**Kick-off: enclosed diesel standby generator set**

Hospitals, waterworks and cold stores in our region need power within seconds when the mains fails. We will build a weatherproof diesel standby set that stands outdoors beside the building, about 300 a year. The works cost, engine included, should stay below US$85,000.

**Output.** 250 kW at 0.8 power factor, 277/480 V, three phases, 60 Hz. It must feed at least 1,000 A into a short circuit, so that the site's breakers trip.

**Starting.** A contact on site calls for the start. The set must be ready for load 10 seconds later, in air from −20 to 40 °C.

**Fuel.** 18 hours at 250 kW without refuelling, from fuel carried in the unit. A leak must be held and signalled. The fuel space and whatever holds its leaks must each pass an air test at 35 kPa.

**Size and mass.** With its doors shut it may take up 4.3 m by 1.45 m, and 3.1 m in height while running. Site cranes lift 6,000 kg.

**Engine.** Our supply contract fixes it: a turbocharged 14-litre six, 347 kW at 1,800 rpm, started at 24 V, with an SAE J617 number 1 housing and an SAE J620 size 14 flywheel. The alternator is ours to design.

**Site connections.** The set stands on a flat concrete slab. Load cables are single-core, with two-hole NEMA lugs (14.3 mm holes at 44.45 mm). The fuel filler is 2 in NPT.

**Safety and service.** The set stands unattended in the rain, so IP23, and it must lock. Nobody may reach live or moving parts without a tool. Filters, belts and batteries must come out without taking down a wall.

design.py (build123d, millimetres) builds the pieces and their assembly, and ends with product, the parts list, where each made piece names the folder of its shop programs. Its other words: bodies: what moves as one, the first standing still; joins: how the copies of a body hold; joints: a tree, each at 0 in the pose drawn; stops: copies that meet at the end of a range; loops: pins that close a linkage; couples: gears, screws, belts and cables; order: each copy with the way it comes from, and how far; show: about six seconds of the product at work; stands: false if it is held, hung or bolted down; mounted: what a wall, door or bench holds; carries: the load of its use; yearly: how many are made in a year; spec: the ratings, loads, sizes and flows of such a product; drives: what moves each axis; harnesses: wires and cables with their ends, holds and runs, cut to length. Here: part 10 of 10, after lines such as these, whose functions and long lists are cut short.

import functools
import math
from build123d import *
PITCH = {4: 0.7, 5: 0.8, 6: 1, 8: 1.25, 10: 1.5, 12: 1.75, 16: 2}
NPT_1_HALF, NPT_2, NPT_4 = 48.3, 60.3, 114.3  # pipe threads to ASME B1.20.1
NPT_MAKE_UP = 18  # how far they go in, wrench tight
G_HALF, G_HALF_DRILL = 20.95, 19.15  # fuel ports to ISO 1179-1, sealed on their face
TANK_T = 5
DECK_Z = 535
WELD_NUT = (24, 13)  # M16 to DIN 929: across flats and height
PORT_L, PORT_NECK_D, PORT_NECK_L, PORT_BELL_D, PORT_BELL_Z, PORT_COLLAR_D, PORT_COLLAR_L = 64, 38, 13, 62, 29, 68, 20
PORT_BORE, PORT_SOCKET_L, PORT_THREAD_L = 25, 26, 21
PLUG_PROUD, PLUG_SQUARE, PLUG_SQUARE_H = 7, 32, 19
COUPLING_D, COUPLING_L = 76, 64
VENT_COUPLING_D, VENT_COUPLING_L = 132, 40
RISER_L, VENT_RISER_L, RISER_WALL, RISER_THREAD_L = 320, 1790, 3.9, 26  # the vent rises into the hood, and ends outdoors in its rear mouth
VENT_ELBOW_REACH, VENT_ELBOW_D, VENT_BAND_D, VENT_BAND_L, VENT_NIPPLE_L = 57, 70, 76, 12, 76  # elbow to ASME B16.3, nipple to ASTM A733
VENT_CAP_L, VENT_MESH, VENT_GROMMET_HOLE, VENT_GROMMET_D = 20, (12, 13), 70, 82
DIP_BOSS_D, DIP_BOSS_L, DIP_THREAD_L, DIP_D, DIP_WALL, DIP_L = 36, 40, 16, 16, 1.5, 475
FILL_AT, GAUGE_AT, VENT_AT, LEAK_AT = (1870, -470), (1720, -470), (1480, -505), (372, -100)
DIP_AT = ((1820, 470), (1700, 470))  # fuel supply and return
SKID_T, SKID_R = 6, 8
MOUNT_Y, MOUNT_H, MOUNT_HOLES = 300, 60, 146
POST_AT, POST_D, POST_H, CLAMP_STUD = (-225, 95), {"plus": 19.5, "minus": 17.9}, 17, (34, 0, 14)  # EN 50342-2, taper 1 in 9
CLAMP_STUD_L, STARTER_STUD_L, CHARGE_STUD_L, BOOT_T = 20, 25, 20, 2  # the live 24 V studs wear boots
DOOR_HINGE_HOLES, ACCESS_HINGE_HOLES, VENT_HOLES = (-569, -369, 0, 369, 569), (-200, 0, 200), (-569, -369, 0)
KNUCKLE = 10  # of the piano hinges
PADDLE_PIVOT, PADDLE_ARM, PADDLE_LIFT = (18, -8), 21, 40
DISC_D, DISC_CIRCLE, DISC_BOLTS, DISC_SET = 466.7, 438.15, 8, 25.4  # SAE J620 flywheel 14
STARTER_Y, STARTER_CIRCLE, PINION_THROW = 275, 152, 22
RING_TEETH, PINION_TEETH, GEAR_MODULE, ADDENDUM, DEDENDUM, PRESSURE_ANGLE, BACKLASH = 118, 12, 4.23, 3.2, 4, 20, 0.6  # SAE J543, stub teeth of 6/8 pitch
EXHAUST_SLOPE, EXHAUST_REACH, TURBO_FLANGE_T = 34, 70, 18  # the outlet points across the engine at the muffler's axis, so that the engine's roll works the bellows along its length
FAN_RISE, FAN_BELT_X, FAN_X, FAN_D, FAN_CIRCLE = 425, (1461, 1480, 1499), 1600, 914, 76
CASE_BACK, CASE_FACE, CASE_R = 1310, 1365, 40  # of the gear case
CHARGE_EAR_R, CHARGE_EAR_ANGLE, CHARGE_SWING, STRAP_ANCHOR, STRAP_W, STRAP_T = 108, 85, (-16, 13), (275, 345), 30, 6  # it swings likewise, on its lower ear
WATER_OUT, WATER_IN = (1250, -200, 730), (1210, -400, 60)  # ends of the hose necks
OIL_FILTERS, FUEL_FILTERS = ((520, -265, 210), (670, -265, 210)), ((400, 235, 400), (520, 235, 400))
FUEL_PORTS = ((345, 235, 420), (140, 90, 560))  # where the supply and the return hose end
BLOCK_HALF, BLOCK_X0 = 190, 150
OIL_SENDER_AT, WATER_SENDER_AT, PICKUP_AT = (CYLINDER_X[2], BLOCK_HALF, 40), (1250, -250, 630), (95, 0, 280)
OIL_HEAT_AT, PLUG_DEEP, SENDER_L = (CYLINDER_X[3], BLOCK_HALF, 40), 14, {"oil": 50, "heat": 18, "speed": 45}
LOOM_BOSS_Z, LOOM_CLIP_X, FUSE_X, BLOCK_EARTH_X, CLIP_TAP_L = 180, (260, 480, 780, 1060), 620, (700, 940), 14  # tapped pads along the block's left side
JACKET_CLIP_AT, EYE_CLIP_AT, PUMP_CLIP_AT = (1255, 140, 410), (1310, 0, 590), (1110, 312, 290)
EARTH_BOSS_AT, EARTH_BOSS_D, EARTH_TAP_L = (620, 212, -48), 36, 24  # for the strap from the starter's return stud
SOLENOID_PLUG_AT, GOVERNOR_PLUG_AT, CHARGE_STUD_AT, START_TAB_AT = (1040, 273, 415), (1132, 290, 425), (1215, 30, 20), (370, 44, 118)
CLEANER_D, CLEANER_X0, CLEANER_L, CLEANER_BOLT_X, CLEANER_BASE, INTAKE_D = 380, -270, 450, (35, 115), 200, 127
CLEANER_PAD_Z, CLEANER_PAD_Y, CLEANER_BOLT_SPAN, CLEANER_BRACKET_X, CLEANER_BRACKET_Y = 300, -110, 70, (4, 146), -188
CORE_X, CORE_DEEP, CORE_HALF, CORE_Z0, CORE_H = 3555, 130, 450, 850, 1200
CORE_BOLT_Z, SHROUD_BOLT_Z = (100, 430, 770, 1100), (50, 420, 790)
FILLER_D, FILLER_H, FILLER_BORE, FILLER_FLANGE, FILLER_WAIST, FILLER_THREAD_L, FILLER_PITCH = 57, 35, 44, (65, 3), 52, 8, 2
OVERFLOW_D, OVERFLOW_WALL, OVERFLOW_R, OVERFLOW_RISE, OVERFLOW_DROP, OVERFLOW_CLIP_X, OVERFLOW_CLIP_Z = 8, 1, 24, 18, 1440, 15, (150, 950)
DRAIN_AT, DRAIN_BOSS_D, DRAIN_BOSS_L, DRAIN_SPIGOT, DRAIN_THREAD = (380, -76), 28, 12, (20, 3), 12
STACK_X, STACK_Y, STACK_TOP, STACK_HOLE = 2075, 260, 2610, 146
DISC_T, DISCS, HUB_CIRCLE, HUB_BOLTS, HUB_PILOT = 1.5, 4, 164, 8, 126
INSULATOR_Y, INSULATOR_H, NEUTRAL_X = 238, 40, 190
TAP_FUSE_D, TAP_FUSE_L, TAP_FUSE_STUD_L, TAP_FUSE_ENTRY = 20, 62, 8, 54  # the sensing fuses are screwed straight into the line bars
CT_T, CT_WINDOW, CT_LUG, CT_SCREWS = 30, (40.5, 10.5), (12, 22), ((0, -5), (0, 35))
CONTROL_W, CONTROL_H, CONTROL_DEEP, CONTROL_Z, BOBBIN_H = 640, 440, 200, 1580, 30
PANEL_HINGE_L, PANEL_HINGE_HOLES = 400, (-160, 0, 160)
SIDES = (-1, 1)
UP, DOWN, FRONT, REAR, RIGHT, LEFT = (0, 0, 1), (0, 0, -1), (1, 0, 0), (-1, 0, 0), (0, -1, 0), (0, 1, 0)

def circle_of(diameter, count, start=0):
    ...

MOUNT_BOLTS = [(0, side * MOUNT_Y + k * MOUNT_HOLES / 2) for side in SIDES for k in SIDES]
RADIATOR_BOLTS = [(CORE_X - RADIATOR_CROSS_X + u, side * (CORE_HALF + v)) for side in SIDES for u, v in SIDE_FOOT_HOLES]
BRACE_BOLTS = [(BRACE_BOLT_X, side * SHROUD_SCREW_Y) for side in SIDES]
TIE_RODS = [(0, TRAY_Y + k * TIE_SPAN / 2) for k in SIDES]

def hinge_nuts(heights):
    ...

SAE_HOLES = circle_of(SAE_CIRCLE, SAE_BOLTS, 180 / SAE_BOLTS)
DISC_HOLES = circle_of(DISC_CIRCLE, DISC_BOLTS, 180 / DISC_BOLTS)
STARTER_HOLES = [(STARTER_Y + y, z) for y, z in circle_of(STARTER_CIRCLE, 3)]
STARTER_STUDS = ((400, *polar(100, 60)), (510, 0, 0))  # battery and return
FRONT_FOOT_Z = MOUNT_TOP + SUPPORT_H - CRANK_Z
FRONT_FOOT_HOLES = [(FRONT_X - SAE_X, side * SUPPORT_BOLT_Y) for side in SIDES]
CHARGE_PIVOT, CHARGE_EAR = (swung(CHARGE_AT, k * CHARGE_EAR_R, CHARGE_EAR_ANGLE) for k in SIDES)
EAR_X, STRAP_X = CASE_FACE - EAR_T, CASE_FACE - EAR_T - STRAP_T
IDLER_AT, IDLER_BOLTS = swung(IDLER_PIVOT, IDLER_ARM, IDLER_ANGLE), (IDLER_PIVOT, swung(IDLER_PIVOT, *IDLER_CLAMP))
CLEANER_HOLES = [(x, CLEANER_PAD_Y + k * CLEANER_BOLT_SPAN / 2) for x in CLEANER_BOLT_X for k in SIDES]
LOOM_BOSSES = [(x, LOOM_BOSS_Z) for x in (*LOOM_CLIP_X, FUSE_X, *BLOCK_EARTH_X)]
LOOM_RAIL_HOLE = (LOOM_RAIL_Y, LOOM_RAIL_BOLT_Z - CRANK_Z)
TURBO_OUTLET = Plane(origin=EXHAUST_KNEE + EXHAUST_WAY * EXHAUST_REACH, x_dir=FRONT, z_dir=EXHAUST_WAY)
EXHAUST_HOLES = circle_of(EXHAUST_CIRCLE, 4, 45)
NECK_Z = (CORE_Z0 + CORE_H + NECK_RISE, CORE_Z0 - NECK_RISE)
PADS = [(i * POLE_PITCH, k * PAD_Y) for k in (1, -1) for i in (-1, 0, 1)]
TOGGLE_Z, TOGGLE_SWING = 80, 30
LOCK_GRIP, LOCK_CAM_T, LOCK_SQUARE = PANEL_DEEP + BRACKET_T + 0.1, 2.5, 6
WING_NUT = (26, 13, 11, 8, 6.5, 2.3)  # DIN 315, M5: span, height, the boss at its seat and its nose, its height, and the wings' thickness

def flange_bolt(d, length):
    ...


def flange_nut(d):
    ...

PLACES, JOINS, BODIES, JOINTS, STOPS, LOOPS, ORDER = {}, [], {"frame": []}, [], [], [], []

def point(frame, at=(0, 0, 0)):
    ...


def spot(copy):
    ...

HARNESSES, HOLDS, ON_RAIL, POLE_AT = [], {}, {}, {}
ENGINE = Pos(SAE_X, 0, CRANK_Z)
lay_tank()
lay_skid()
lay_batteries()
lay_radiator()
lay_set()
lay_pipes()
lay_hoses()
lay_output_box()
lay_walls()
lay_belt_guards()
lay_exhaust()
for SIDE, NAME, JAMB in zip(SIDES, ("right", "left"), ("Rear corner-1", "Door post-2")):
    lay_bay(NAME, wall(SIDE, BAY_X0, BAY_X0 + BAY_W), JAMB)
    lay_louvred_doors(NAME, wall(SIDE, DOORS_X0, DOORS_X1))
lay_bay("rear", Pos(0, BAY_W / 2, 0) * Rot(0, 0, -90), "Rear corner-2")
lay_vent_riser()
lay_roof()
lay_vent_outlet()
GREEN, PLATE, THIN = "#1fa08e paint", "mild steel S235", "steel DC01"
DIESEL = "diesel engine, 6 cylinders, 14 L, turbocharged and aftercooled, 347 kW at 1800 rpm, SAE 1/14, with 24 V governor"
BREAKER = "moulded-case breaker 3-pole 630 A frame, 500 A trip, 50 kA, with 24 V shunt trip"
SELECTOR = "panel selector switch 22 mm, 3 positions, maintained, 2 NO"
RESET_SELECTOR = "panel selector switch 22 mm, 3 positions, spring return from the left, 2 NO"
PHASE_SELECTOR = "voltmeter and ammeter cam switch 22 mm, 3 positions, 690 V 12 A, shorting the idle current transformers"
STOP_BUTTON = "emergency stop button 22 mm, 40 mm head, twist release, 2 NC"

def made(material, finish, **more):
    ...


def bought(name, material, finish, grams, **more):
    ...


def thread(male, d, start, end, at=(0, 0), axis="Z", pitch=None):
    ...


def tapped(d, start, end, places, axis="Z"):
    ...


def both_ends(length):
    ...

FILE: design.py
def bought_bolt(d, length):
    return bought(f"hex flange bolt M{d} x {length}, class 8.8, zinc plated, DIN 6921", "steel, class 8.8", "zinc steel", round(flange_bolt(d, length).volume * 0.00785, 1), threads=[thread(True, d, -2 * PITCH[d], -length)])


def bought_nut(d):
    return bought(f"serrated flange nut M{d}, class 8, zinc plated, DIN 6923", "steel, class 8", "zinc steel", round(flange_nut(d).volume * 0.00785, 1), threads=[thread(False, d, 0, d)])


def bought_clip(d):
    return bought(f"rubber-lined steel P-clip for {d} mm, band 15, hole M6, DIN 3016", "zinc steel", "zinc steel", round(7 + 0.45 * d))


CLAMP_THREAD = thread(True, 10, CLAMP_STUD[2], CLAMP_STUD[2] + CLAMP_STUD_L, CLAMP_STUD[:2])
TURBO_THREADS = [{**hole, **{end: point(TURBO_OUTLET.location, hole[end]) for end in ("from", "to")}} for hole in tapped(10, 0, -TURBO_FLANGE_T, EXHAUST_HOLES)]
BLOCK_THREADS = [thread(False, 14, BLOCK_HALF, BLOCK_HALF - 15, at[::2], "Y", 1.5) for at in (OIL_SENDER_AT, OIL_HEAT_AT)] + tapped(6, BLOCK_HALF, BLOCK_HALF - CLIP_TAP_L, LOOM_BOSSES, "Y")
BLOCK_THREADS += tapped(6, JACKET_CLIP_AT[1], JACKET_CLIP_AT[1] - CLIP_TAP_L, [JACKET_CLIP_AT[::2]], "Y") + tapped(6, EYE_CLIP_AT[0], EYE_CLIP_AT[0] - CLIP_TAP_L, [EYE_CLIP_AT[1:]], "X") + tapped(8, BLOCK_X0, BLOCK_X0 + 18, [LOOM_RAIL_HOLE], "X")

BLOCK_THREADS += tapped(10, EARTH_BOSS_AT[1], EARTH_BOSS_AT[1] - EARTH_TAP_L, [EARTH_BOSS_AT[::2]], "Y")
BELT_DRIVE_THREADS = tapped(12, CASE_FACE, CASE_FACE - 22, IDLER_BOLTS, "X") + tapped(12, EAR_X, EAR_X - 30, [CHARGE_PIVOT], "X") + tapped(12, STRAP_X, STRAP_X - 30, [STRAP_ANCHOR], "X")
PIECES = {
    "Tank side right": made(PLATE, GREEN),
    "Tank side left": made(PLATE, GREEN),
    "Tank rib": made(PLATE, GREEN),
    "Tank floor": made(PLATE, GREEN),
    "Tank bulkhead": made(PLATE, GREEN),
    "Tank front end": made(PLATE, GREEN),
    "Tank rear end": made(PLATE, GREEN),
    "Tank deck": made(PLATE, GREEN),
    "Inner tank": made(PLATE, "steel"),
    "Inner tank end": made(PLATE, "steel"),
    "Tank baffle": made(PLATE, "steel"),
    "Tank spacer": made(PLATE, "steel"),
    "Tank coupling": made(PLATE, GREEN, threads=[thread(False, NPT_2, COUPLING_L, 0)]),
    "End port": made(PLATE, GREEN, threads=[thread(False, NPT_1_HALF, PORT_L, PORT_L - PORT_THREAD_L)]),
    "Vent coupling": made(PLATE, GREEN, threads=[thread(False, NPT_4, VENT_COUPLING_L, 0)]),
    "Tank riser": made(PLATE, GREEN, threads=[thread(True, NPT_2, RISER_L, RISER_L - RISER_THREAD_L)]),
    "Vent riser": made(PLATE, GREEN, threads=both_ends(VENT_RISER_L)),
    "Vent elbow": bought("pipe elbow 90 degrees, 2 in NPT, class 150", "malleable iron", "blackened steel", 950, threads=[thread(False, NPT_2, -VENT_ELBOW_REACH, NPT_MAKE_UP + 3 - VENT_ELBOW_REACH, axis=axis) for axis in "ZX"]),
    "Vent nipple": bought("pipe nipple 2 in NPT x 3 in, schedule 40", "steel", "zinc steel", 380, threads=both_ends(VENT_NIPPLE_L)),
    "Vent grommet": bought("rubber grommet for a 70 mm hole, 82 x 60 x 8, 2 mm panel", "rubber CR", "black rubber", 25, flexible=True),
    "Dip boss": made(PLATE, GREEN, threads=[thread(False, G_HALF, DIP_BOSS_L, DIP_BOSS_L - DIP_THREAD_L)]),
    "Dip tube": made(PLATE, "steel"),
    "Tank plug": bought("square head pipe plug 1 1/2 in NPT", "malleable iron", "blackened steel", 400, threads=[thread(True, NPT_1_HALF, PLUG_PROUD, -NPT_MAKE_UP)]),
    "Fill cap": bought("lockable fuel fill cap 2 in NPT", "aluminium", "aluminium", 330, threads=[thread(False, NPT_2, -18, 0)]),
    "Vent cap": bought("screened end-of-line tank vent 2 in NPT", "aluminium", "aluminium", 180, threads=[thread(False, NPT_2, -NPT_MAKE_UP, 3)]),
    "Emergency vent": bought("emergency tank vent 4 in NPT, opens at 3.5 kPa", "cast iron", "grey paint", 4500, threads=[thread(True, NPT_4, 8, -22)]),
    "Fuel gauge": bought("float fuel gauge 2 in NPT with low level contact 24 V", "zinc", "zinc steel", 700, threads=[thread(True, NPT_2, 4, -18)]),
    "Leak switch": bought("float leak switch 2 in NPT 24 V 0.5 A", "brass", "brass", 650, threads=[thread(True, NPT_2, 4, -18)]),
    "Skid rail right": made(PLATE, GREEN),
    "Skid rail left": made(PLATE, GREEN),
    "Skid end": made(PLATE, GREEN),
    "Crossmember": made(PLATE, GREEN, threads=tapped(10, 0, -SKID_T, MOUNT_BOLTS + RADIATOR_BOLTS + BRACE_BOLTS) + tapped(8, 0, -SKID_T, TIE_RODS)),
    "Loom bar": made(PLATE, GREEN),
    "Engine support": made(PLATE, GREEN),
    "Battery tray": made(PLATE, GREEN),
    "Battery bar": made(PLATE, GREEN),
    "Isolator": bought("captive rubber engine mount 110 x 60, M16, 1200 kg", "steel", "black rubber", 2900, threads=[thread(False, 16, MOUNT_H, MOUNT_H - 38)]),
    "Battery": bought("lead-acid starting battery group 8D 12 V 225 Ah 1400 CCA", "PP", "black plastic", 59000),
    "Plus clamp": bought("battery post clamp, plus, with M10 stud", "brass", "tin", 150, threads=[CLAMP_THREAD]),
    "Minus clamp": bought("battery post clamp, minus, with M10 stud", "brass", "tin", 150, threads=[CLAMP_THREAD]),
    "Post boot": bought("insulating boot for a battery post clamp", "rubber NBR", "red rubber", 25),
    "Starter boot": bought("insulating boot for an M12 stud terminal", "rubber NBR", "red rubber", 6),
    "Charger boot": bought("insulating boot for an M8 stud terminal", "rubber NBR", "red rubber", 3),
    "Tie rod": {"bought": "ROD M8x260"},
    "Door post": made(THIN, GREEN),
    "Rear corner": made(THIN, GREEN),
    "Front corner right": made(THIN, GREEN),
    "Front corner left": made(THIN, GREEN),
    "Roof rail right": made(THIN, GREEN),
    "Roof rail left": made(THIN, GREEN),
    "Roof header": made(THIN, GREEN),
    "Front roof": made(THIN, GREEN),
    "Rear roof": made(THIN, GREEN),
    "Filler hatch": made(THIN, GREEN),
    "Hatch seal": made("foam", "black rubber"),
    "Hatch eye": made(PLATE, GREEN),
    "Hatch stud": bought("weld stud M5 x 12, stainless, ISO 13918 PT", "stainless steel", "stainless steel", 2, threads=[thread(True, 5, 1, 12)]),
    "Wing nut": bought("wing nut M5, zinc plated, DIN 315", "steel", "zinc steel", 5, threads=[thread(False, 5, 0, WING_NUT[4])]),
    "Muffler hood": made(THIN, GREEN),
    "Hood end": made(THIN, GREEN),
    "Rear hood end": made(THIN, GREEN),
    "Sill seal": made("foam", "black rubber"),
    "Hood sealant": bought("neutral-cure silicone seam sealant for 200 C, from the cartridge", "silicone", GREEN, 75),
    "Stack upstand": made(THIN, GREEN),
    "Door blade": made(THIN, GREEN),
    "Door head": made(THIN, GREEN),
    "Door sill": made(THIN, GREEN),
    "Latch stile": made(THIN, GREEN),
    "Meeting stile": made(THIN, GREEN),
    "Vent blade": made(THIN, GREEN),
    "Vent sill": made(THIN, GREEN),
    "Vent panel": made(THIN, GREEN),
    "Vent stile": made(THIN, GREEN),
    "Access door": made(THIN, GREEN),
    "Grille side right": made(THIN, GREEN),
    "Grille side left": made(THIN, GREEN),
    "Grille rail": made(THIN, GREEN),
    "Hinge stile": made(PLATE, GREEN),
    "Upper keeper": made(PLATE, GREEN),
    "Lower keeper": made(PLATE, GREEN),
    "Grille bar": made(PLATE, GREEN),
    "Grille wire": made(PLATE, GREEN),
    "Door buffer": bought("self-adhesive rubber buffer 24 x 18", "rubber", "black rubber", 8),
    "Door hinge fixed leaf": bought("heavy continuous hinge 76 x 2, 1240 long, with M5 clinch nuts", PLATE, GREEN, 1180, threads=tapped(5, -KNUCKLE / 2, 0, hinge_nuts(DOOR_HINGE_HOLES), "X")),
    "Door hinge moving leaf": bought("heavy continuous hinge 76 x 2, 1240 long, with M5 clinch nuts", PLATE, GREEN, 930),
    "Access hinge fixed leaf": bought("heavy continuous hinge 76 x 2, 470 long, with M5 clinch nuts", PLATE, GREEN, 450, threads=tapped(5, -KNUCKLE / 2, 0, hinge_nuts(ACCESS_HINGE_HOLES), "X")),
    "Access hinge moving leaf": bought("heavy continuous hinge 76 x 2, 470 long, with M5 clinch nuts", PLATE, GREEN, 350),
    "Panel hinge fixed leaf": bought("heavy continuous hinge 76 x 2, 400 long, with M5 clinch nuts", PLATE, GREEN, 380, threads=tapped(5, -KNUCKLE / 2, 0, hinge_nuts(PANEL_HINGE_HOLES), "X")),
    "Panel hinge moving leaf": bought("heavy continuous hinge 76 x 2, 400 long, with M5 clinch nuts", PLATE, GREEN, 300),
    "Paddle latch body": bought("locking paddle slam latch 122 x 125, spring bolt", "steel", "black paint", 380),
    "Latch paddle": bought("locking paddle slam latch 122 x 125, spring bolt", "steel", "black paint", 90),
    "Latch bolt": bought("locking paddle slam latch 122 x 125, spring bolt", "steel", "zinc steel", 90),
    "Handle dish": bought("locking recessed T-handle quarter-turn latch 128", "steel", "black paint", 300),
    "Tee handle": bought("locking recessed T-handle quarter-turn latch 128", "steel", "blackened steel", 230),
    "Engine block": bought(DIESEL, "cast iron", GREEN, 400000, threads=[thread(True, 25, 400, 380, (x, y), pitch=1.814) for x, y, _ in FUEL_FILTERS] + BLOCK_THREADS),
    "Cylinder liner": bought(DIESEL, "cast iron", "steel", 7000),
    "Cylinder head": bought(DIESEL, "cast iron", GREEN, 45000),
    "Rocker cover": bought(DIESEL, "cast iron", GREEN, 18000),
    "Crankshaft": bought(DIESEL, "steel", "steel", 125000),
    "Connecting rod": bought(DIESEL, "steel", "steel", 6000),
    "Piston": bought(DIESEL, "aluminium", "aluminium", 5500),
    "Flywheel": bought(DIESEL, "cast iron", "steel", 85000, threads=tapped(12, DISC_SET, DISC_SET + 32, DISC_HOLES, "X")),
    "Crank pulley": bought(DIESEL, "cast iron", "black paint", 40000),
    "Flywheel housing": bought(DIESEL, "cast iron", GREEN, 60000, threads=tapped(10, 0, 28, SAE_HOLES, "X") + tapped(12, 150, 134, STARTER_HOLES, "X") + tapped(10, CLEANER_PAD_Z, CLEANER_PAD_Z - 22, CLEANER_HOLES) + [thread(False, 16, PICKUP_AT[2], PICKUP_AT[2] - 18, PICKUP_AT[:2], pitch=1.5)]),
    "Gear case": bought(DIESEL, "cast iron", GREEN, 55000, threads=tapped(16, FRONT_FOOT_Z, FRONT_FOOT_Z + 38, FRONT_FOOT_HOLES) + BELT_DRIVE_THREADS),
    "Oil pan": bought(DIESEL, "aluminium", GREEN, 35000),
    "Exhaust manifold": bought(DIESEL, "cast iron", "cast iron", 30000),
    "Turbocharger": bought(DIESEL, "cast iron", "cast iron", 35000, threads=TURBO_THREADS),
    "Aftercooler": bought(DIESEL, "aluminium", GREEN, 45000),
    "Fuel pump": bought(DIESEL, "cast iron", GREEN, 20000, threads=tapped(6, PUMP_CLIP_AT[1], PUMP_CLIP_AT[1] - CLIP_TAP_L, [PUMP_CLIP_AT[::2]], "Y")),
    "Fuel drain": bought(DIESEL, "steel", "zinc steel", 150),
    "Water pump": bought(DIESEL, "cast iron", GREEN, 45000, threads=[thread(True, 38, 210, 190, (x, y), pitch=2.117) for x, y, _ in OIL_FILTERS]),
    "Thermostat housing": bought(DIESEL, "cast iron", GREEN, 6000, threads=[thread(False, 14, WATER_SENDER_AT[1], WATER_SENDER_AT[1] + 22, WATER_SENDER_AT[::2], "Y", 1.5)]),
    "Fan hub": bought(DIESEL, "cast iron", "black paint", 18000, threads=tapped(10, FAN_X, FAN_X - 26, circle_of(FAN_CIRCLE, 6), "X")),
    "Idler arm": bought(DIESEL, "ductile iron", GREEN, 2500),
    "Idler pulley": bought(DIESEL, "cast iron", "black paint", 4400),
    "Oil pressure sender": bought("oil pressure sender 0-10 bar with low pressure contact, 24 V, M14 x 1.5", "steel", "zinc steel", 140, threads=[thread(True, 14, 0, -12, pitch=1.5)]),
    "Coolant sender": bought("coolant temperature sender 40-120 C with contact, 24 V, M14 x 1.5", "brass", "brass", 60, threads=[thread(True, 14, 0, -30, pitch=1.5)]),
    "Oil temperature sender": bought("oil temperature sender 50-150 C, 24 V, M14 x 1.5", "brass", "brass", 50, threads=[thread(True, 14, 0, -12, pitch=1.5)]),
    "Speed pickup": bought("magnetic speed pickup M16 x 1.5, two coils", "stainless steel", "stainless steel", 90, threads=[thread(True, 16, 0, -25, pitch=1.5)]),
    "Fuse holder": bought("sealed blade fuse holder with leads and 10 A fuse, 32 V", "PA6", "black plastic", 25),
    "Loom rail": made(PLATE, GREEN),
    "Fuel barb": bought("hose barb fitting G1/2 with FKM face seal, hose 13 mm, straight, steel", "steel", "zinc steel", 70, threads=[thread(True, G_HALF, 0, -13)]),
    "Fuel supply hose": bought("diesel fuel hose 13 x 21, 1300 long", "rubber NBR", "black rubber", 360, flexible=True),
    "Fuel return hose": bought("diesel fuel hose 13 x 21, 1500 long", "rubber NBR", "black rubber", 420, flexible=True),
    "Fuel hose clip": bought("spring band hose clip DIN 3021, for fuel hose", "spring steel", "zinc steel", 5, flexible=True),
    "Hose stay": made(PLATE, GREEN),
    "P-clip 20": bought_clip(20),
    "P-clip 6": bought_clip(6),
    "P-clip 8": bought_clip(8),
    "P-clip 10": bought_clip(10),
    "P-clip 12": bought_clip(12),
    "P-clip 15": bought_clip(15),
    "Coolant heater": bought("tank-type coolant heater 480 V 2500 W with thermostat and thermal cut-out", "aluminium", "aluminium", 3200),
    "Mains box": bought("enclosed isolator 2-pole 16 A 600 V, IP65, with two glands", "aluminium", "light grey plastic", 650),
    "Heater hose": bought("heater hose 16 x 24, 700 long", "rubber EPDM", "black rubber", 220, flexible=True),
    "Heater outlet hose": bought("silicone heater hose 16 x 24, 845 long", "silicone rubber", "black rubber", 265, flexible=True),
    "Heater hose clip": bought("spring band hose clip DIN 3021, for heater hose", "spring steel", "zinc steel", 6, flexible=True),
    "Oil filter": bought("spin-on oil filter 118 x 260", "steel", "white paint", 1700, threads=[thread(False, 38, 0, -24, pitch=2.117)]),
    "Fuel filter": bought("spin-on fuel filter 94 x 175", "steel", "white paint", 650, threads=[thread(False, 25, 0, -24, pitch=1.814)]),
    "Starter": bought("starter motor 24 V 8 kW with solenoid and magnetic switch", "steel", "black paint", 26000, threads=[thread(True, 12, x, x + STARTER_STUD_L, at, "X") for x, *at in STARTER_STUDS]),
    "Starter clutch": bought("starter motor 24 V 8 kW with solenoid and magnetic switch", "steel", "steel", 800),
    "Starter pinion": bought("starter motor 24 V 8 kW with solenoid and magnetic switch", "steel", "steel", 240),
    "Charging alternator": bought("battery charging alternator 24 V 45 A", "aluminium", "aluminium", 7500, threads=[thread(True, 8, CHARGE_STUD_AT[0], CHARGE_STUD_AT[0] - CHARGE_STUD_L, CHARGE_STUD_AT[1:], "X")]),
    "Charging pulley": bought("battery charging alternator 24 V 45 A", "steel", "zinc steel", 1500),
    "Charger strap": made(PLATE, "black paint"),
    "Charger guard": made(THIN, "black paint"),
    "Fan": bought("axial pusher fan 914, 8 blades, belt driven, 9 m3/s", "steel", "black paint", 14000),
    "Fan belt": bought("V-belt B, 17 x 11, inside length 1550", "rubber", "black rubber", 295, flexible=True),
    "Charging belt": bought("V-belt A, 13 x 8, inside length 1250", "rubber", "black rubber", 134, flexible=True),
    "Air cleaner": bought("dry air cleaner 380 x 450, 28 m3/min, with mounting bands", "steel", "black paint", 16000, threads=tapped(10, -CLEANER_BASE, 20 - CLEANER_BASE, [(x - CLEANER_X0, y - CLEANER_PAD_Y) for x, y in CLEANER_HOLES])),
    "Cleaner bracket": made(PLATE, GREEN),
    "Cleaner gusset": made(PLATE, GREEN),
    "Intake hose": bought("hump hose 127 bore", "rubber EPDM", "black rubber", 650),
    "Intake clamp": bought("worm drive hose clip 130-150", "stainless steel", "stainless steel", 38, flexible=True),
    "Radiator core": bought("copper-brass radiator core 900 x 1200 x 130, 240 kW, with troughed headers", "brass", "black paint", 125000, threads=[t for side in SIDES for t in tapped(8, side * CORE_HALF, side * (CORE_HALF - 15), [(0, z) for z in CORE_BOLT_Z], "Y")]
                            + tapped(6, CORE_HALF, CORE_HALF - 12, [(OVERFLOW_CLIP_X, z) for z in OVERFLOW_CLIP_Z], "Y")),
    "Top tank": made("brass C260", "black paint"),
    "Bottom tank": made("brass C260", "black paint"),
    "Water tank end": made("brass C260", "black paint"),
    "Water tank stay": made("brass C260", "black paint"),
    "Hose neck": made("brass C360", "black paint"),
    "Filler neck": made("brass C360", "brass", threads=[thread(True, FILLER_D, FILLER_H, FILLER_H - FILLER_THREAD_L, pitch=FILLER_PITCH)]),
    "Overflow pipe": made("copper ETP", "copper"),
    "Drain boss": made("brass C360", "brass", threads=[thread(False, DRAIN_THREAD, DRAIN_BOSS_L, -DRAIN_SPIGOT[1])]),
    "Radiator cap": bought("screw-on radiator pressure cap M57 x 2, 0.7 bar", "steel", "zinc steel", 140, threads=[thread(False, FILLER_D, -FILLER_THREAD_L, 0, pitch=FILLER_PITCH)]),
    "Drain cock": bought("radiator drain cock M12 with spout", "brass", "brass", 65, threads=[thread(True, DRAIN_THREAD, 0, -11)]),
    "Radiator side right": made(PLATE, "black paint"),
    "Radiator side left": made(PLATE, "black paint"),
    "Radiator stay": made(PLATE, "black paint"),
    "Fan shroud": made(THIN, "black paint"),
    "Shroud ring": made(THIN, "black paint"),
    "Fan guard": made(PLATE, "black paint"),
    "Belt guard right": made(PLATE, "black paint"),
    "Belt guard left": made(PLATE, "black paint"),
    "Upper coolant hose": bought("radiator elbow hose for 63.5 necks, SAE J20 R4, legs cut to 320 and 460", "rubber EPDM", "black rubber", 940),
    "Lower coolant hose": bought("wire-reinforced radiator elbow hose for 63.5 necks, SAE J20 R2, legs cut to 410 and 500", "rubber EPDM", "black rubber", 1250),
    "Coolant clamp": bought("worm drive hose clip 60-80", "stainless steel", "stainless steel", 26, flexible=True),
    "Exhaust bellows": bought("flanged exhaust flex connector 127 x 350", "stainless steel", "stainless steel", 5600),
    "Exhaust gasket": bought("exhaust flange gasket 127, graphite on a stainless core, 650 C", "graphite", "blackened steel", 70),
    "Muffler shell": made(PLATE, "black paint"),
    "Muffler head": made(PLATE, "black paint"),
    "Muffler baffle": made(PLATE, "black paint"),
    "Return baffle": made(PLATE, "black paint"),
    "Transfer tube": made(PLATE, "black paint"),
    "Muffler stub": made(PLATE, "black paint"),
    "Tail pipe": made(PLATE, "black paint"),
    "Muffler flange": made(PLATE, "black paint"),
    "Muffler cradle": made(PLATE, "black paint"),
    "Muffler bearer": made(PLATE, GREEN),
    "Muffler blanket": bought("lace-on silencer insulation blanket 356 x 1400, 20 thick, 650 C", "glass fibre felt", "light grey plastic", 7500),
    "Storm collar": bought("clamp-on storm collar 127", "steel", "black paint", 170),
    "Rain cap collar": bought("clamp-on exhaust rain cap 127", "steel", "black paint", 280),
    "Rain flap": bought("clamp-on exhaust rain cap 127", "steel", "black paint", 290),
    "Stator frame": made(PLATE, GREEN),
    "Drive end ring": made(PLATE, GREEN),
    "Bearing end ring": made(PLATE, GREEN),
    "Landing bar": made(PLATE, GREEN),
    "Stator pin": bought("slotted spring pin ISO 8752 10 x 40, heavy duty", "spring steel", "blackened steel", 15),
    "Foot plate": made(PLATE, GREEN),
    "Foot rib": made(PLATE, GREEN),
    "Lifting eye": made(PLATE, GREEN),
    "Box saddle": made(PLATE, GREEN),
    "Box bearer": made(PLATE, GREEN),
    "Lead duct": made(THIN, GREEN),
    "Adaptor": made("cast iron", GREEN),
    "End bracket": made("cast iron", GREEN),
    "Outlet screen": made(THIN, GREEN),
    "Air baffle": made(PLATE, GREEN),
    "Baffle collar": made(THIN, GREEN),
    "PMG cover": made(THIN, GREEN),
    "Stator core": made("electrical steel M400-50A", "steel"),
    "Exciter stator core": made("electrical steel M400-50A", "steel"),
    "Exciter rotor core": made("electrical steel M400-50A", "steel"),
    "PMG stator core": made("electrical steel M400-50A", "steel"),
    "Rotor core": made("electrical steel M800-65A", "steel"),
    "Stator winding": made("copper winding", "copper"),
    "Slot liner": made("aramid paper", "#e8dfc0 plastic"),
    "Slot wedge": made("pultruded GRP", "#b9b36a plastic"),
    "Field coil": made("copper winding", "copper"),
    "Reverse field coil": made("copper winding", "copper"),
    "Pole insulation": made("insulation winding", "#e8dfc0 plastic"),
    "Coil support bar": made("structural steel S355", "steel"),
    "Balance ring": made("stainless steel 304", "stainless steel"),
    "Balance weight": made(PLATE, "zinc steel"),
    "Cleat ring": made("G10 laminate", "#b9b36a plastic"),
    "Lead cleat": bought("silicone-lined stainless P-clip for 6.5 mm (1/4 in), 200 C, band 15, hole M6", "stainless steel", "stainless steel", 10),
    "Coil wedge": made("G10 laminate", "#b9b36a plastic"),
    "Exciter field coil": made("copper winding", "copper"),
    "Reverse exciter coil": made("copper winding", "copper"),
    "Exciter rotor winding": made("copper winding", "copper"),
    "PMG winding": made("copper winding", "copper"),
    "Damper bar": made("copper ETP", "copper"),
    "Damper plate": made("copper ETP", "copper"),
    "Shaft": made("steel C45", "steel"),
    "Drive hub": made("ductile iron", "cast iron"),
    "Drive disc": made("spring steel", "blackened steel"),
    "Clamp ring": made(PLATE, "zinc steel"),
    "PMG hub": made(PLATE, "zinc steel"),
    "Blower": made("aluminium A356", "aluminium"),
    "Bearing cartridge": made("cast iron", "cast iron"),
    "Bearing cap": made("cast iron", "cast iron"),
    "Rectifier hub": made("G10 laminate", "#b9b36a plastic"),
    "Diode heat sink": made("aluminium 6061-T6", "aluminium"),
    "PMG magnet": bought("ferrite arc magnet R80 x R70 x 30, 36 degrees", "ferrite", "dark grey plastic", 70),
    "Hub key": bought("parallel key DIN6885 A 28 x 16 x 80, steel C45", "steel C45", "steel", 260),
    "Core key": bought("parallel key DIN6885 A 32 x 18 x 360, steel C45", "steel C45", "steel", 1600),
    "Exciter key": bought("parallel key DIN6885 A 25 x 14 x 50, steel C45", "steel C45", "steel", 120),
    "Bearing inner ring": {"bought": "BEARING 6314"},
    "Bearing outer ring": {"bought": "BEARING 6314"},
    "Bearing O-ring": {"bought": "ORING 150x3"},
    "Circlip": bought("shaft circlip DIN 471 70 x 2.5, groove 67 x 2.65", "spring steel", "blackened spring steel", 22.2, flexible=True),
    "Dowel": {"bought": "ISO2338 6x20"},
    "Forward diode": bought("stud diode 70 A 1200 V M8, forward", "copper", "nickel", 20, threads=[thread(True, 8, 0, -9)]),
    "Reverse diode": bought("stud diode 70 A 1200 V M8, reverse", "copper", "nickel", 20, threads=[thread(True, 8, 0, -9)]),
    "Varistor": bought("strap varistor 420 V", "epoxy", "blue plastic", 18),
    "Box floor": made(PLATE, GREEN),
    "Breaker plate": made(PLATE, GREEN),
    "Box lid": made(THIN, GREEN),
    "Box front": made(THIN, GREEN),
    "Box rear": made(THIN, GREEN),
    "Skirt floor": made(THIN, GREEN),
    "Gland plate": made("aluminium 5052-H32", "aluminium"),
    "Box side": made(THIN, GREEN),
    "Breaker cover": made(THIN, GREEN),
    "Control box": made(THIN, GREEN),
    "Control box floor": made(THIN, GREEN),
    "Control box back": made(THIN, GREEN),
    "Control mullion": made(PLATE, GREEN),
    "Meter door": made(THIN, "black paint"),
    "Engine door": made(THIN, "black paint"),
    "Breaker barrier": made("GPO-3 laminate", "red plastic"),
    "Lead board": made("GPO-3 laminate", "red plastic"),
    "Terminal board": made("GPO-3 laminate", "red plastic"),
    "Terminal bracket": made(PLATE, GREEN),
    "Series link": made("copper ETP", "tin"),
    "Star bar": made("copper ETP", "tin"),
    "Breaker case": bought(BREAKER, "BMC", "dark grey plastic", 6100, threads=tapped(10, 37, 19, PADS)),
    "Breaker toggle": bought(BREAKER, "BMC", "black plastic", 40),
    "Middle phase bar": made("copper ETP", "tin"),
    "Outer phase bar": made("copper ETP", "tin"),
    "Rear line bar": made("copper ETP", "tin"),
    "Middle line bar": made("copper ETP", "tin"),
    "Front line bar": made("copper ETP", "tin"),
    "Neutral bar": made("copper ETP", "tin"),
    "Earth bar": made("copper ETP", "tin"),
    "Busbar insulator": bought("busbar insulator 40 high M8", "BMC with brass inserts", "red plastic", 79.2, threads=[thread(False, 8, INSULATOR_H, INSULATOR_H - 14), thread(False, 8, 0, 14)]),
    "Current transformer": bought("current transformer 600/5, window 40.5 x 10.5, with bar clamp lugs", "PC V0 with iron and copper", "black plastic", 355, threads=tapped(4, *CT_LUG, CT_SCREWS, "Y")),
    "Bobbin mount": bought("rubber bobbin mount 40 x 30, M8 female both ends", "steel", "black rubber", 80, threads=[thread(False, 8, 0, 14.5), thread(False, 8, BOBBIN_H, BOBBIN_H - 14.5)]),
    "Regulator board": made("FR4", "green plastic"),
    "Pilot rectifier": bought("three-phase bridge rectifier 36MT120, 35 A 1200 V, isolated base, 6.3 tabs", "epoxy", "black plastic", 20),
    "Monitor board": made("FR4", "green plastic"),
    "Standoff": {"bought": "STANDOFF M4x12"},
    "DIN rail": bought("slotted DIN rail 35 x 7.5, 400 long", "steel", "zinc steel", 130),
    "Rail terminal": bought("rail terminal 4 mm2 32 A", "PA6-GF30 V0", "light grey plastic", 8.7),
    "Earth terminal": bought("rail earth terminal 4 mm2, green-yellow", "PA6-GF30 V0", "green plastic", 14),
    "Terminal bridge": bought("insulated plug-in bridge for rail terminals, 4 poles at 6.2, 32 A", "copper", "red plastic", 4),
    "End stop": bought("end stop for DIN rail", "PA6-GF30 V0", "grey plastic", 9),
    "Field breaker": bought("miniature circuit breaker 2-pole 4 A 440 V DC", "PA6-GF30 V0", "light grey plastic", 240),
    "Sensing fuse": bought("busbar-mounting fuse holder 10 x 38, M5 stud, with fuse 2 A 600 V 100 kA", "PA6-GF30 V0", "black plastic", 45, threads=[thread(True, 5, 0, -TAP_FUSE_STUD_L)]),
    "Interface relay": bought("interface relay 24 V 6 A", "PA6-GF30 V0", "light grey plastic", 29.3),
    "Grommet": bought("rubber grommet for a 40 mm hole, 46 x 32 x 8, 2 mm panel", "rubber", "black rubber", 8, flexible=True),
    "Cable gland": bought("cable gland M16 x 1.5 for 4 to 8 mm", "PA6", "grey plastic", 7, threads=[thread(True, 16, 0, -10, pitch=1.5)]),
    "Gland nut": bought("gland locknut M16 x 1.5", "PA6", "grey plastic", 1.5, threads=[thread(False, 16, 0, 5, pitch=1.5)]),
    "Tie mount": bought("self-adhesive cable tie mount 19 x 19", "PA6", "white plastic", 0.9),
    "Earth stud": bought("weld stud M5 x 12, ISO 13918 PT", "steel", "copper", 2, threads=[thread(True, 5, 1, 12)]),
    "Panel meter": bought("moving-iron panel meter 72 x 72, snap-in", "PC V0", "black plastic", 150),
    "Engine gauge": bought("engine gauge 52 mm 24 V with ring nut", "PC", "chrome", 120, threads=[thread(True, 52, 0, -45, pitch=2)]),
    "Gauge nut": bought("engine gauge 52 mm 24 V with ring nut", "PC", "black plastic", 10, threads=[thread(False, 52, 0, 10, pitch=2)]),
    "Annunciator": bought("annunciator 12 lamps 24 V 3 W, snap-in", "PC V0", "dark grey plastic", 180),
    "Hour meter": bought("running time meter 24 V 1 W, snap-in", "PC V0", "dark grey plastic", 50),
    "Panel lamp": bought("hooded LED panel lamp 22 mm 24 V 1 W, snap-in", "PC V0", "chrome", 20),
    "Voltage trimmer": bought("locking panel rheostat 1 kohm 2 W", "brass", "nickel", 30, threads=[thread(True, 10, -1, 8, pitch=0.75)]),
    "Trimmer nut": {"bought": "ISO4035 M10x0.75"},
    "Panel lock body": bought("quarter-turn latch 19, slotted for a tool", "zinc", "chrome", 26, threads=[thread(True, 19, 0, -16, pitch=1)]),
    "Panel lock nut": bought("quarter-turn latch 19, slotted for a tool", "steel", "zinc steel", 3.2, threads=[thread(False, 19, 0, 3, pitch=1)]),
    "Panel lock knob": bought("quarter-turn latch 19, slotted for a tool", "zinc", "chrome", 17, threads=[thread(False, 4, -LOCK_GRIP - 2, 8 - LOCK_GRIP)]),
    "Panel lock cam": bought("quarter-turn latch 19, slotted for a tool", "steel", "zinc steel", 8),
    "Run switch head": bought(SELECTOR, "pa6", "black plastic", 12, threads=[thread(True, 22, -2, -16, pitch=1.5)]),
    "Run switch handle": bought(SELECTOR, "pa6", "black plastic", 7),
    "Run switch nut": bought(SELECTOR, "pa6", "grey plastic", 2.5, threads=[thread(False, 22, -2, -6.87, pitch=1.5)]),
    "Run switch contacts": bought(SELECTOR, "pa6", "grey plastic", 31),
    "Reset switch head": bought(RESET_SELECTOR, "pa6", "black plastic", 12, threads=[thread(True, 22, -2, -16, pitch=1.5)]),
    "Reset switch handle": bought(RESET_SELECTOR, "pa6", "black plastic", 7),
    "Reset switch nut": bought(RESET_SELECTOR, "pa6", "grey plastic", 2.5, threads=[thread(False, 22, -2, -6.87, pitch=1.5)]),
    "Reset switch contacts": bought(RESET_SELECTOR, "pa6", "grey plastic", 31),
    "Phase selector head": bought(PHASE_SELECTOR, "pa6", "black plastic", 12, threads=[thread(True, 22, -2, -16, pitch=1.5)]),
    "Phase selector handle": bought(PHASE_SELECTOR, "pa6", "black plastic", 7),
    "Phase selector nut": bought(PHASE_SELECTOR, "pa6", "grey plastic", 2.5, threads=[thread(False, 22, -2, -6.87, pitch=1.5)]),
    "Phase selector contacts": bought(PHASE_SELECTOR, "pa6", "grey plastic", 170),
    "Stop button body": bought(STOP_BUTTON, "pa6", "black plastic", 14, threads=[thread(True, 22, -13, -0.5, pitch=1.5)]),
    "Stop button head": bought(STOP_BUTTON, "pa6", "red plastic", 14),
    "Stop button nut": bought(STOP_BUTTON, "pa6", "grey plastic", 4, threads=[thread(False, 22, -8, -2, pitch=1.5)]),
    "Stop button contacts": bought(STOP_BUTTON, "pa6", "grey plastic", 28),
    "Bolt M6x12": bought_bolt(6, 12),
    "Bolt M6x20": bought_bolt(6, 20),
    "Bolt M8x16": bought_bolt(8, 16),
    "Bolt M8x20": bought_bolt(8, 20),
    "Bolt M8x25": bought_bolt(8, 25),
    "Bolt M10x20": bought_bolt(10, 20),
    "Bolt M10x25": bought_bolt(10, 25),
    "Bolt M10x30": bought_bolt(10, 30),
    "Bolt M10x40": bought_bolt(10, 40),
    "Bolt M10x60": bought_bolt(10, 60),
    "Bolt M12x30": bought_bolt(12, 30),
    "Bolt M12x40": bought_bolt(12, 40),
    "Bolt M12x50": bought_bolt(12, 50),
    "Bolt M16x40": bought_bolt(16, 40),
    "Skid bolt": {**bought_bolt(16, 25), "finish": GREEN},
    "Exhaust bolt": {**bought_bolt(10, 25), "bought": "hex flange bolt M10 x 25, heat-resisting steel A286 for 650 C, DIN 6921", "material": "stainless steel", "finish": "stainless steel"},
    "Nut M5": bought_nut(5),
    "Nut M8": bought_nut(8),
    "Nut M10": bought_nut(10),
    "Nut M12": bought_nut(12),
    "Spring washer": bought("conical spring washer 12, DIN 6796", "spring steel", "zinc steel", 12.4),
    "Lug nut": {"bought": "ISO4032 M12"},
    "Weld nut": bought("hexagon weld nut M16, DIN 929", "steel", GREEN, 29, threads=[thread(False, 16, 0, WELD_NUT[1])]),
    "Panel screw": bought("hex flange tapping screw ST8 x 16, black zinc, DIN 6928", "steel", "blackened steel", 15, threads=[thread(True, 8, 0, -16, pitch=-2.1)]),
    "Sealing screw": bought("hex flange tapping screw ST8 x 16 with an EPDM sealing ring under its flange, black zinc", "steel", "blackened steel", 15, threads=[thread(True, 8, 0, -16, pitch=-2.1)]),
    "Box screw": bought("hex flange tapping screw ST8 x 16, zinc plated, DIN 6928", "steel", "zinc steel", 15, threads=[thread(True, 8, 0, -16, pitch=-2.1)]),
    "Small screw": {"bought": "TAPPING 4.8x9.5"},
    "Rectifier screw": {"bought": "TAPPING 4.8x19"},
    "Screw M4x8": {"bought": "ISO7045 M4x8"},
    "Screw M4x20": {"bought": "ISO7045 M4x20"},
    "Screw M5x8": {"bought": "ISO7045 M5x8"},
    "Screw M5x12": {"bought": "ISO7045 M5x12"},
    "Hex screw M5x8": {"bought": "ISO4017 M5x8"},
    "Cap screw M5x120": {"bought": "ISO4762 M5x120"},
    "Cap screw M6x45": {"bought": "ISO4762 M6x45"},
    "Cap screw M8x80": {"bought": "ISO4762 M8x80"},
}

# Supplies and loads
#   277/480 V 60 Hz, 451 A: stator winding -> leads T1 to T3 -> line bars and current transformers -> breaker -> load bars; T4 to T9 -> series links; T10 to T12 -> star bar -> neutral bar
#   200 V 120 Hz, 3 A at most: PMG winding -> pilot leads, alternator loom, rail, meter loom -> pilot rectifier -> 270 V DC -> regulator board -> field breaker -> 60 V 3 A DC -> exciter field coils
#   55 A DC: exciter rotor -> armature leads -> six diodes -> field leads -> field coils
#   480 V, fused 2 A on the line bars, and 5 A secondaries: sensing fuses and current transformers -> alternator loom, rail, meter loom -> phase selector, meters and regulator sensing
#   24 V, 1400 A while cranking: two batteries in series -> battery cables -> starter; charging alternator, 45 A -> engine loom -> starter's battery stud
#   24 V return: charging alternator, monitor board, governor, fuel valve and senders -> engine block -> earth strap -> starter's return stud -> battery minus
#   24 V, fused 10 A on the block: engine loom -> monitor board -> magnetic switch, fuel valve and governor; the stop button breaks the coils of both relays
#   24 V, fused 2 A on the board: engine door loom -> run switch, reset switch, stop button, gauges, lamps; rail loom -> alarm relay, and trip relay -> engine loom -> shunt trip
#   480 V, 5 A from the site's mains: mains box -> heater cable -> coolant heater
#   Inputs of the monitor board, by the engine loom: oil pressure and temperature, coolant temperature, speed (a screened pair, as is the governor's), low fuel, leak; by the rail: remote start
#   Earth: earth bar -> alternator frame -> strap across the mounts -> skid stud; earth bar -> rail -> both doors; the current transformers' bridged star -> an earth terminal of its own
product = {
    "name": "Enclosed diesel standby generator set, 300 kW, on a base tank",
    "yearly": 300,
    "pieces": {name: entry if "bought" in entry else {"folder": name.lower().replace(" ", "_"), **entry} for name, entry in PIECES.items()},
    "bodies": BODIES,
    "joins": JOINS,
    "joints": JOINTS,
    "stops": STOPS,
    "loops": LOOPS,
    "couples": [
        {"follows": "fan", "drive": "crank", "between": ["Fan hub-1", "Crank pulley-1"], "belt": "Fan belt-1"},
        {"follows": "idler", "drive": "crank", "between": ["Idler pulley-1", "Crank pulley-1"], "belt": "Fan belt-1"},
        {"follows": "charging pulley", "drive": "crank", "between": ["Charging pulley-1", "Crank pulley-1"], "belt": "Charging belt-1"},
        {"follows": "starter pinion", "drive": "crank", "ratio": -RING_TEETH / PINION_TEETH, "between": ["Starter pinion-1", "Flywheel-1"]},  # while the pinion is thrown in
    ],
    "drives": [
        {"joint": "crank", "by": ["Engine block-1", "Crankshaft-1"], "rated": 1840, "peak": 1840, "speed": 10800, "brake": False},
        {"joint": "starter throw", "by": ["Starter-1", "Starter clutch-1"], "rated": 150, "peak": 400, "speed": 400, "brake": False},
    ],
    "carries": [{"on": ["Inner tank-1"], "newtons": 13500}, {"on": ["Rear roof-1"], "newtons": 1000}],  # 1,620 litres of fuel; a fitter on the roof
    "stands": False,
    "mounted": ["Tank side right-1", "Tank side left-1"],  # anchored to the pad through the eight holes in their bottom flanges
    "order": ORDER,
    "harnesses": HARNESSES,
    "show": [
        {"move": {"right upper paddle": PADDLE_LIFT, "right lower paddle": PADDLE_LIFT, "right handle": 90, "rear handle": 90, "starter throw": -PINION_THROW}, "seconds": 0.4},
        {"move": {"right latch door": 115, "rear access door": 100}, "seconds": 0.8},
        {"move": {"right second door": 160, "right access door": 60}, "seconds": 0.8},
        {"move": {"run switch": 45, "starter throw": 0}, "seconds": 0.3},
        {"move": {"crank": 360}, "seconds": 1.5, "steady": True},
        {"move": {"crank": 540, "starter throw": -PINION_THROW, "rain flap": 65}, "seconds": 0.3, "steady": True},
        {"move": {"crank": 1800, "breaker": TOGGLE_SWING}, "seconds": 2, "steady": True},
    ],

    "spec": {
        "size": [3820, 1290, 2635],
        "grams": 5000000,  # an estimate, without fuel: open set 3,400 kg, housing and muffler 550 kg, tank 1,050 kg
        "volts": 480,
        "amps": 451,
        "hz": 60,
        "watts": 300000,
        "ka": 3.8,
        "watts_lost": 20000,
        "cooling": "IC01",
        "ip": "IP23",
        "hot": {"Coolant heater-1": 50},
        "loads": [{"in": "Inner tank-1", "bar": 0.35}, {"joint": "crank", "newton_metres": 1840}],  # the tank's air test, and the engine's full torque
        "flows": [
            *[{"of": "diesel fuel", "bar": 0.5, "in": [*dip, DECK_Z + DIP_BOSS_L - DIP_L], "out": point(ENGINE, port), "bore": 8} for dip, port in zip(DIP_AT, FUEL_PORTS)],
            {"of": "air", "bar": 0.02, "in": [*VENT_AT, DECK_Z - TANK_T], "out": point(spot("Vent cap-1"), (0, 0, VENT_CAP_L / 2)), "bore": 50},  # the tank breathes to the open air
            {"of": "water with glycol", "bar": 0.7, "in": [CORE_X, WATER_IN[1], NECK_Z[1]], "out": [CORE_X, WATER_OUT[1], NECK_Z[0]], "bore": 10},
            {"of": "exhaust gas", "bar": 0.1, "in": point(ENGINE * TURBO_OUTLET.location), "out": [STACK_X, STACK_Y, STACK_TOP - 10], "open": {"rain flap": 65}, "bore": 100},
        ],
        "mates": [
            ["Flywheel housing-1", "SAE housing 1", point(ENGINE), REAR],
            ["Adaptor-1", "SAE adaptor 1", point(ENGINE), FRONT],
            ["Flywheel-1", "SAE flywheel 14", point(ENGINE, (DISC_SET, 0, 0)), REAR],
            [f"Drive disc-{DISCS}", "SAE disc 14", point(ENGINE, (DISC_SET, 0, 0)), FRONT],
            ["Middle phase bar-1", "NEMA pad 2"],
            ["Current transformer-2", "CT window 40"],
            ["DIN rail-1", "DIN rail"],
            ["Meter door-1", "cutout 72"],
            ["Engine door-1", "22 mm hole", point(spot("Run switch head-1")), REAR],
            ["Battery-1", "battery post +"],
            ["Tank riser-1", "2 NPT"],
        ],
    },
}
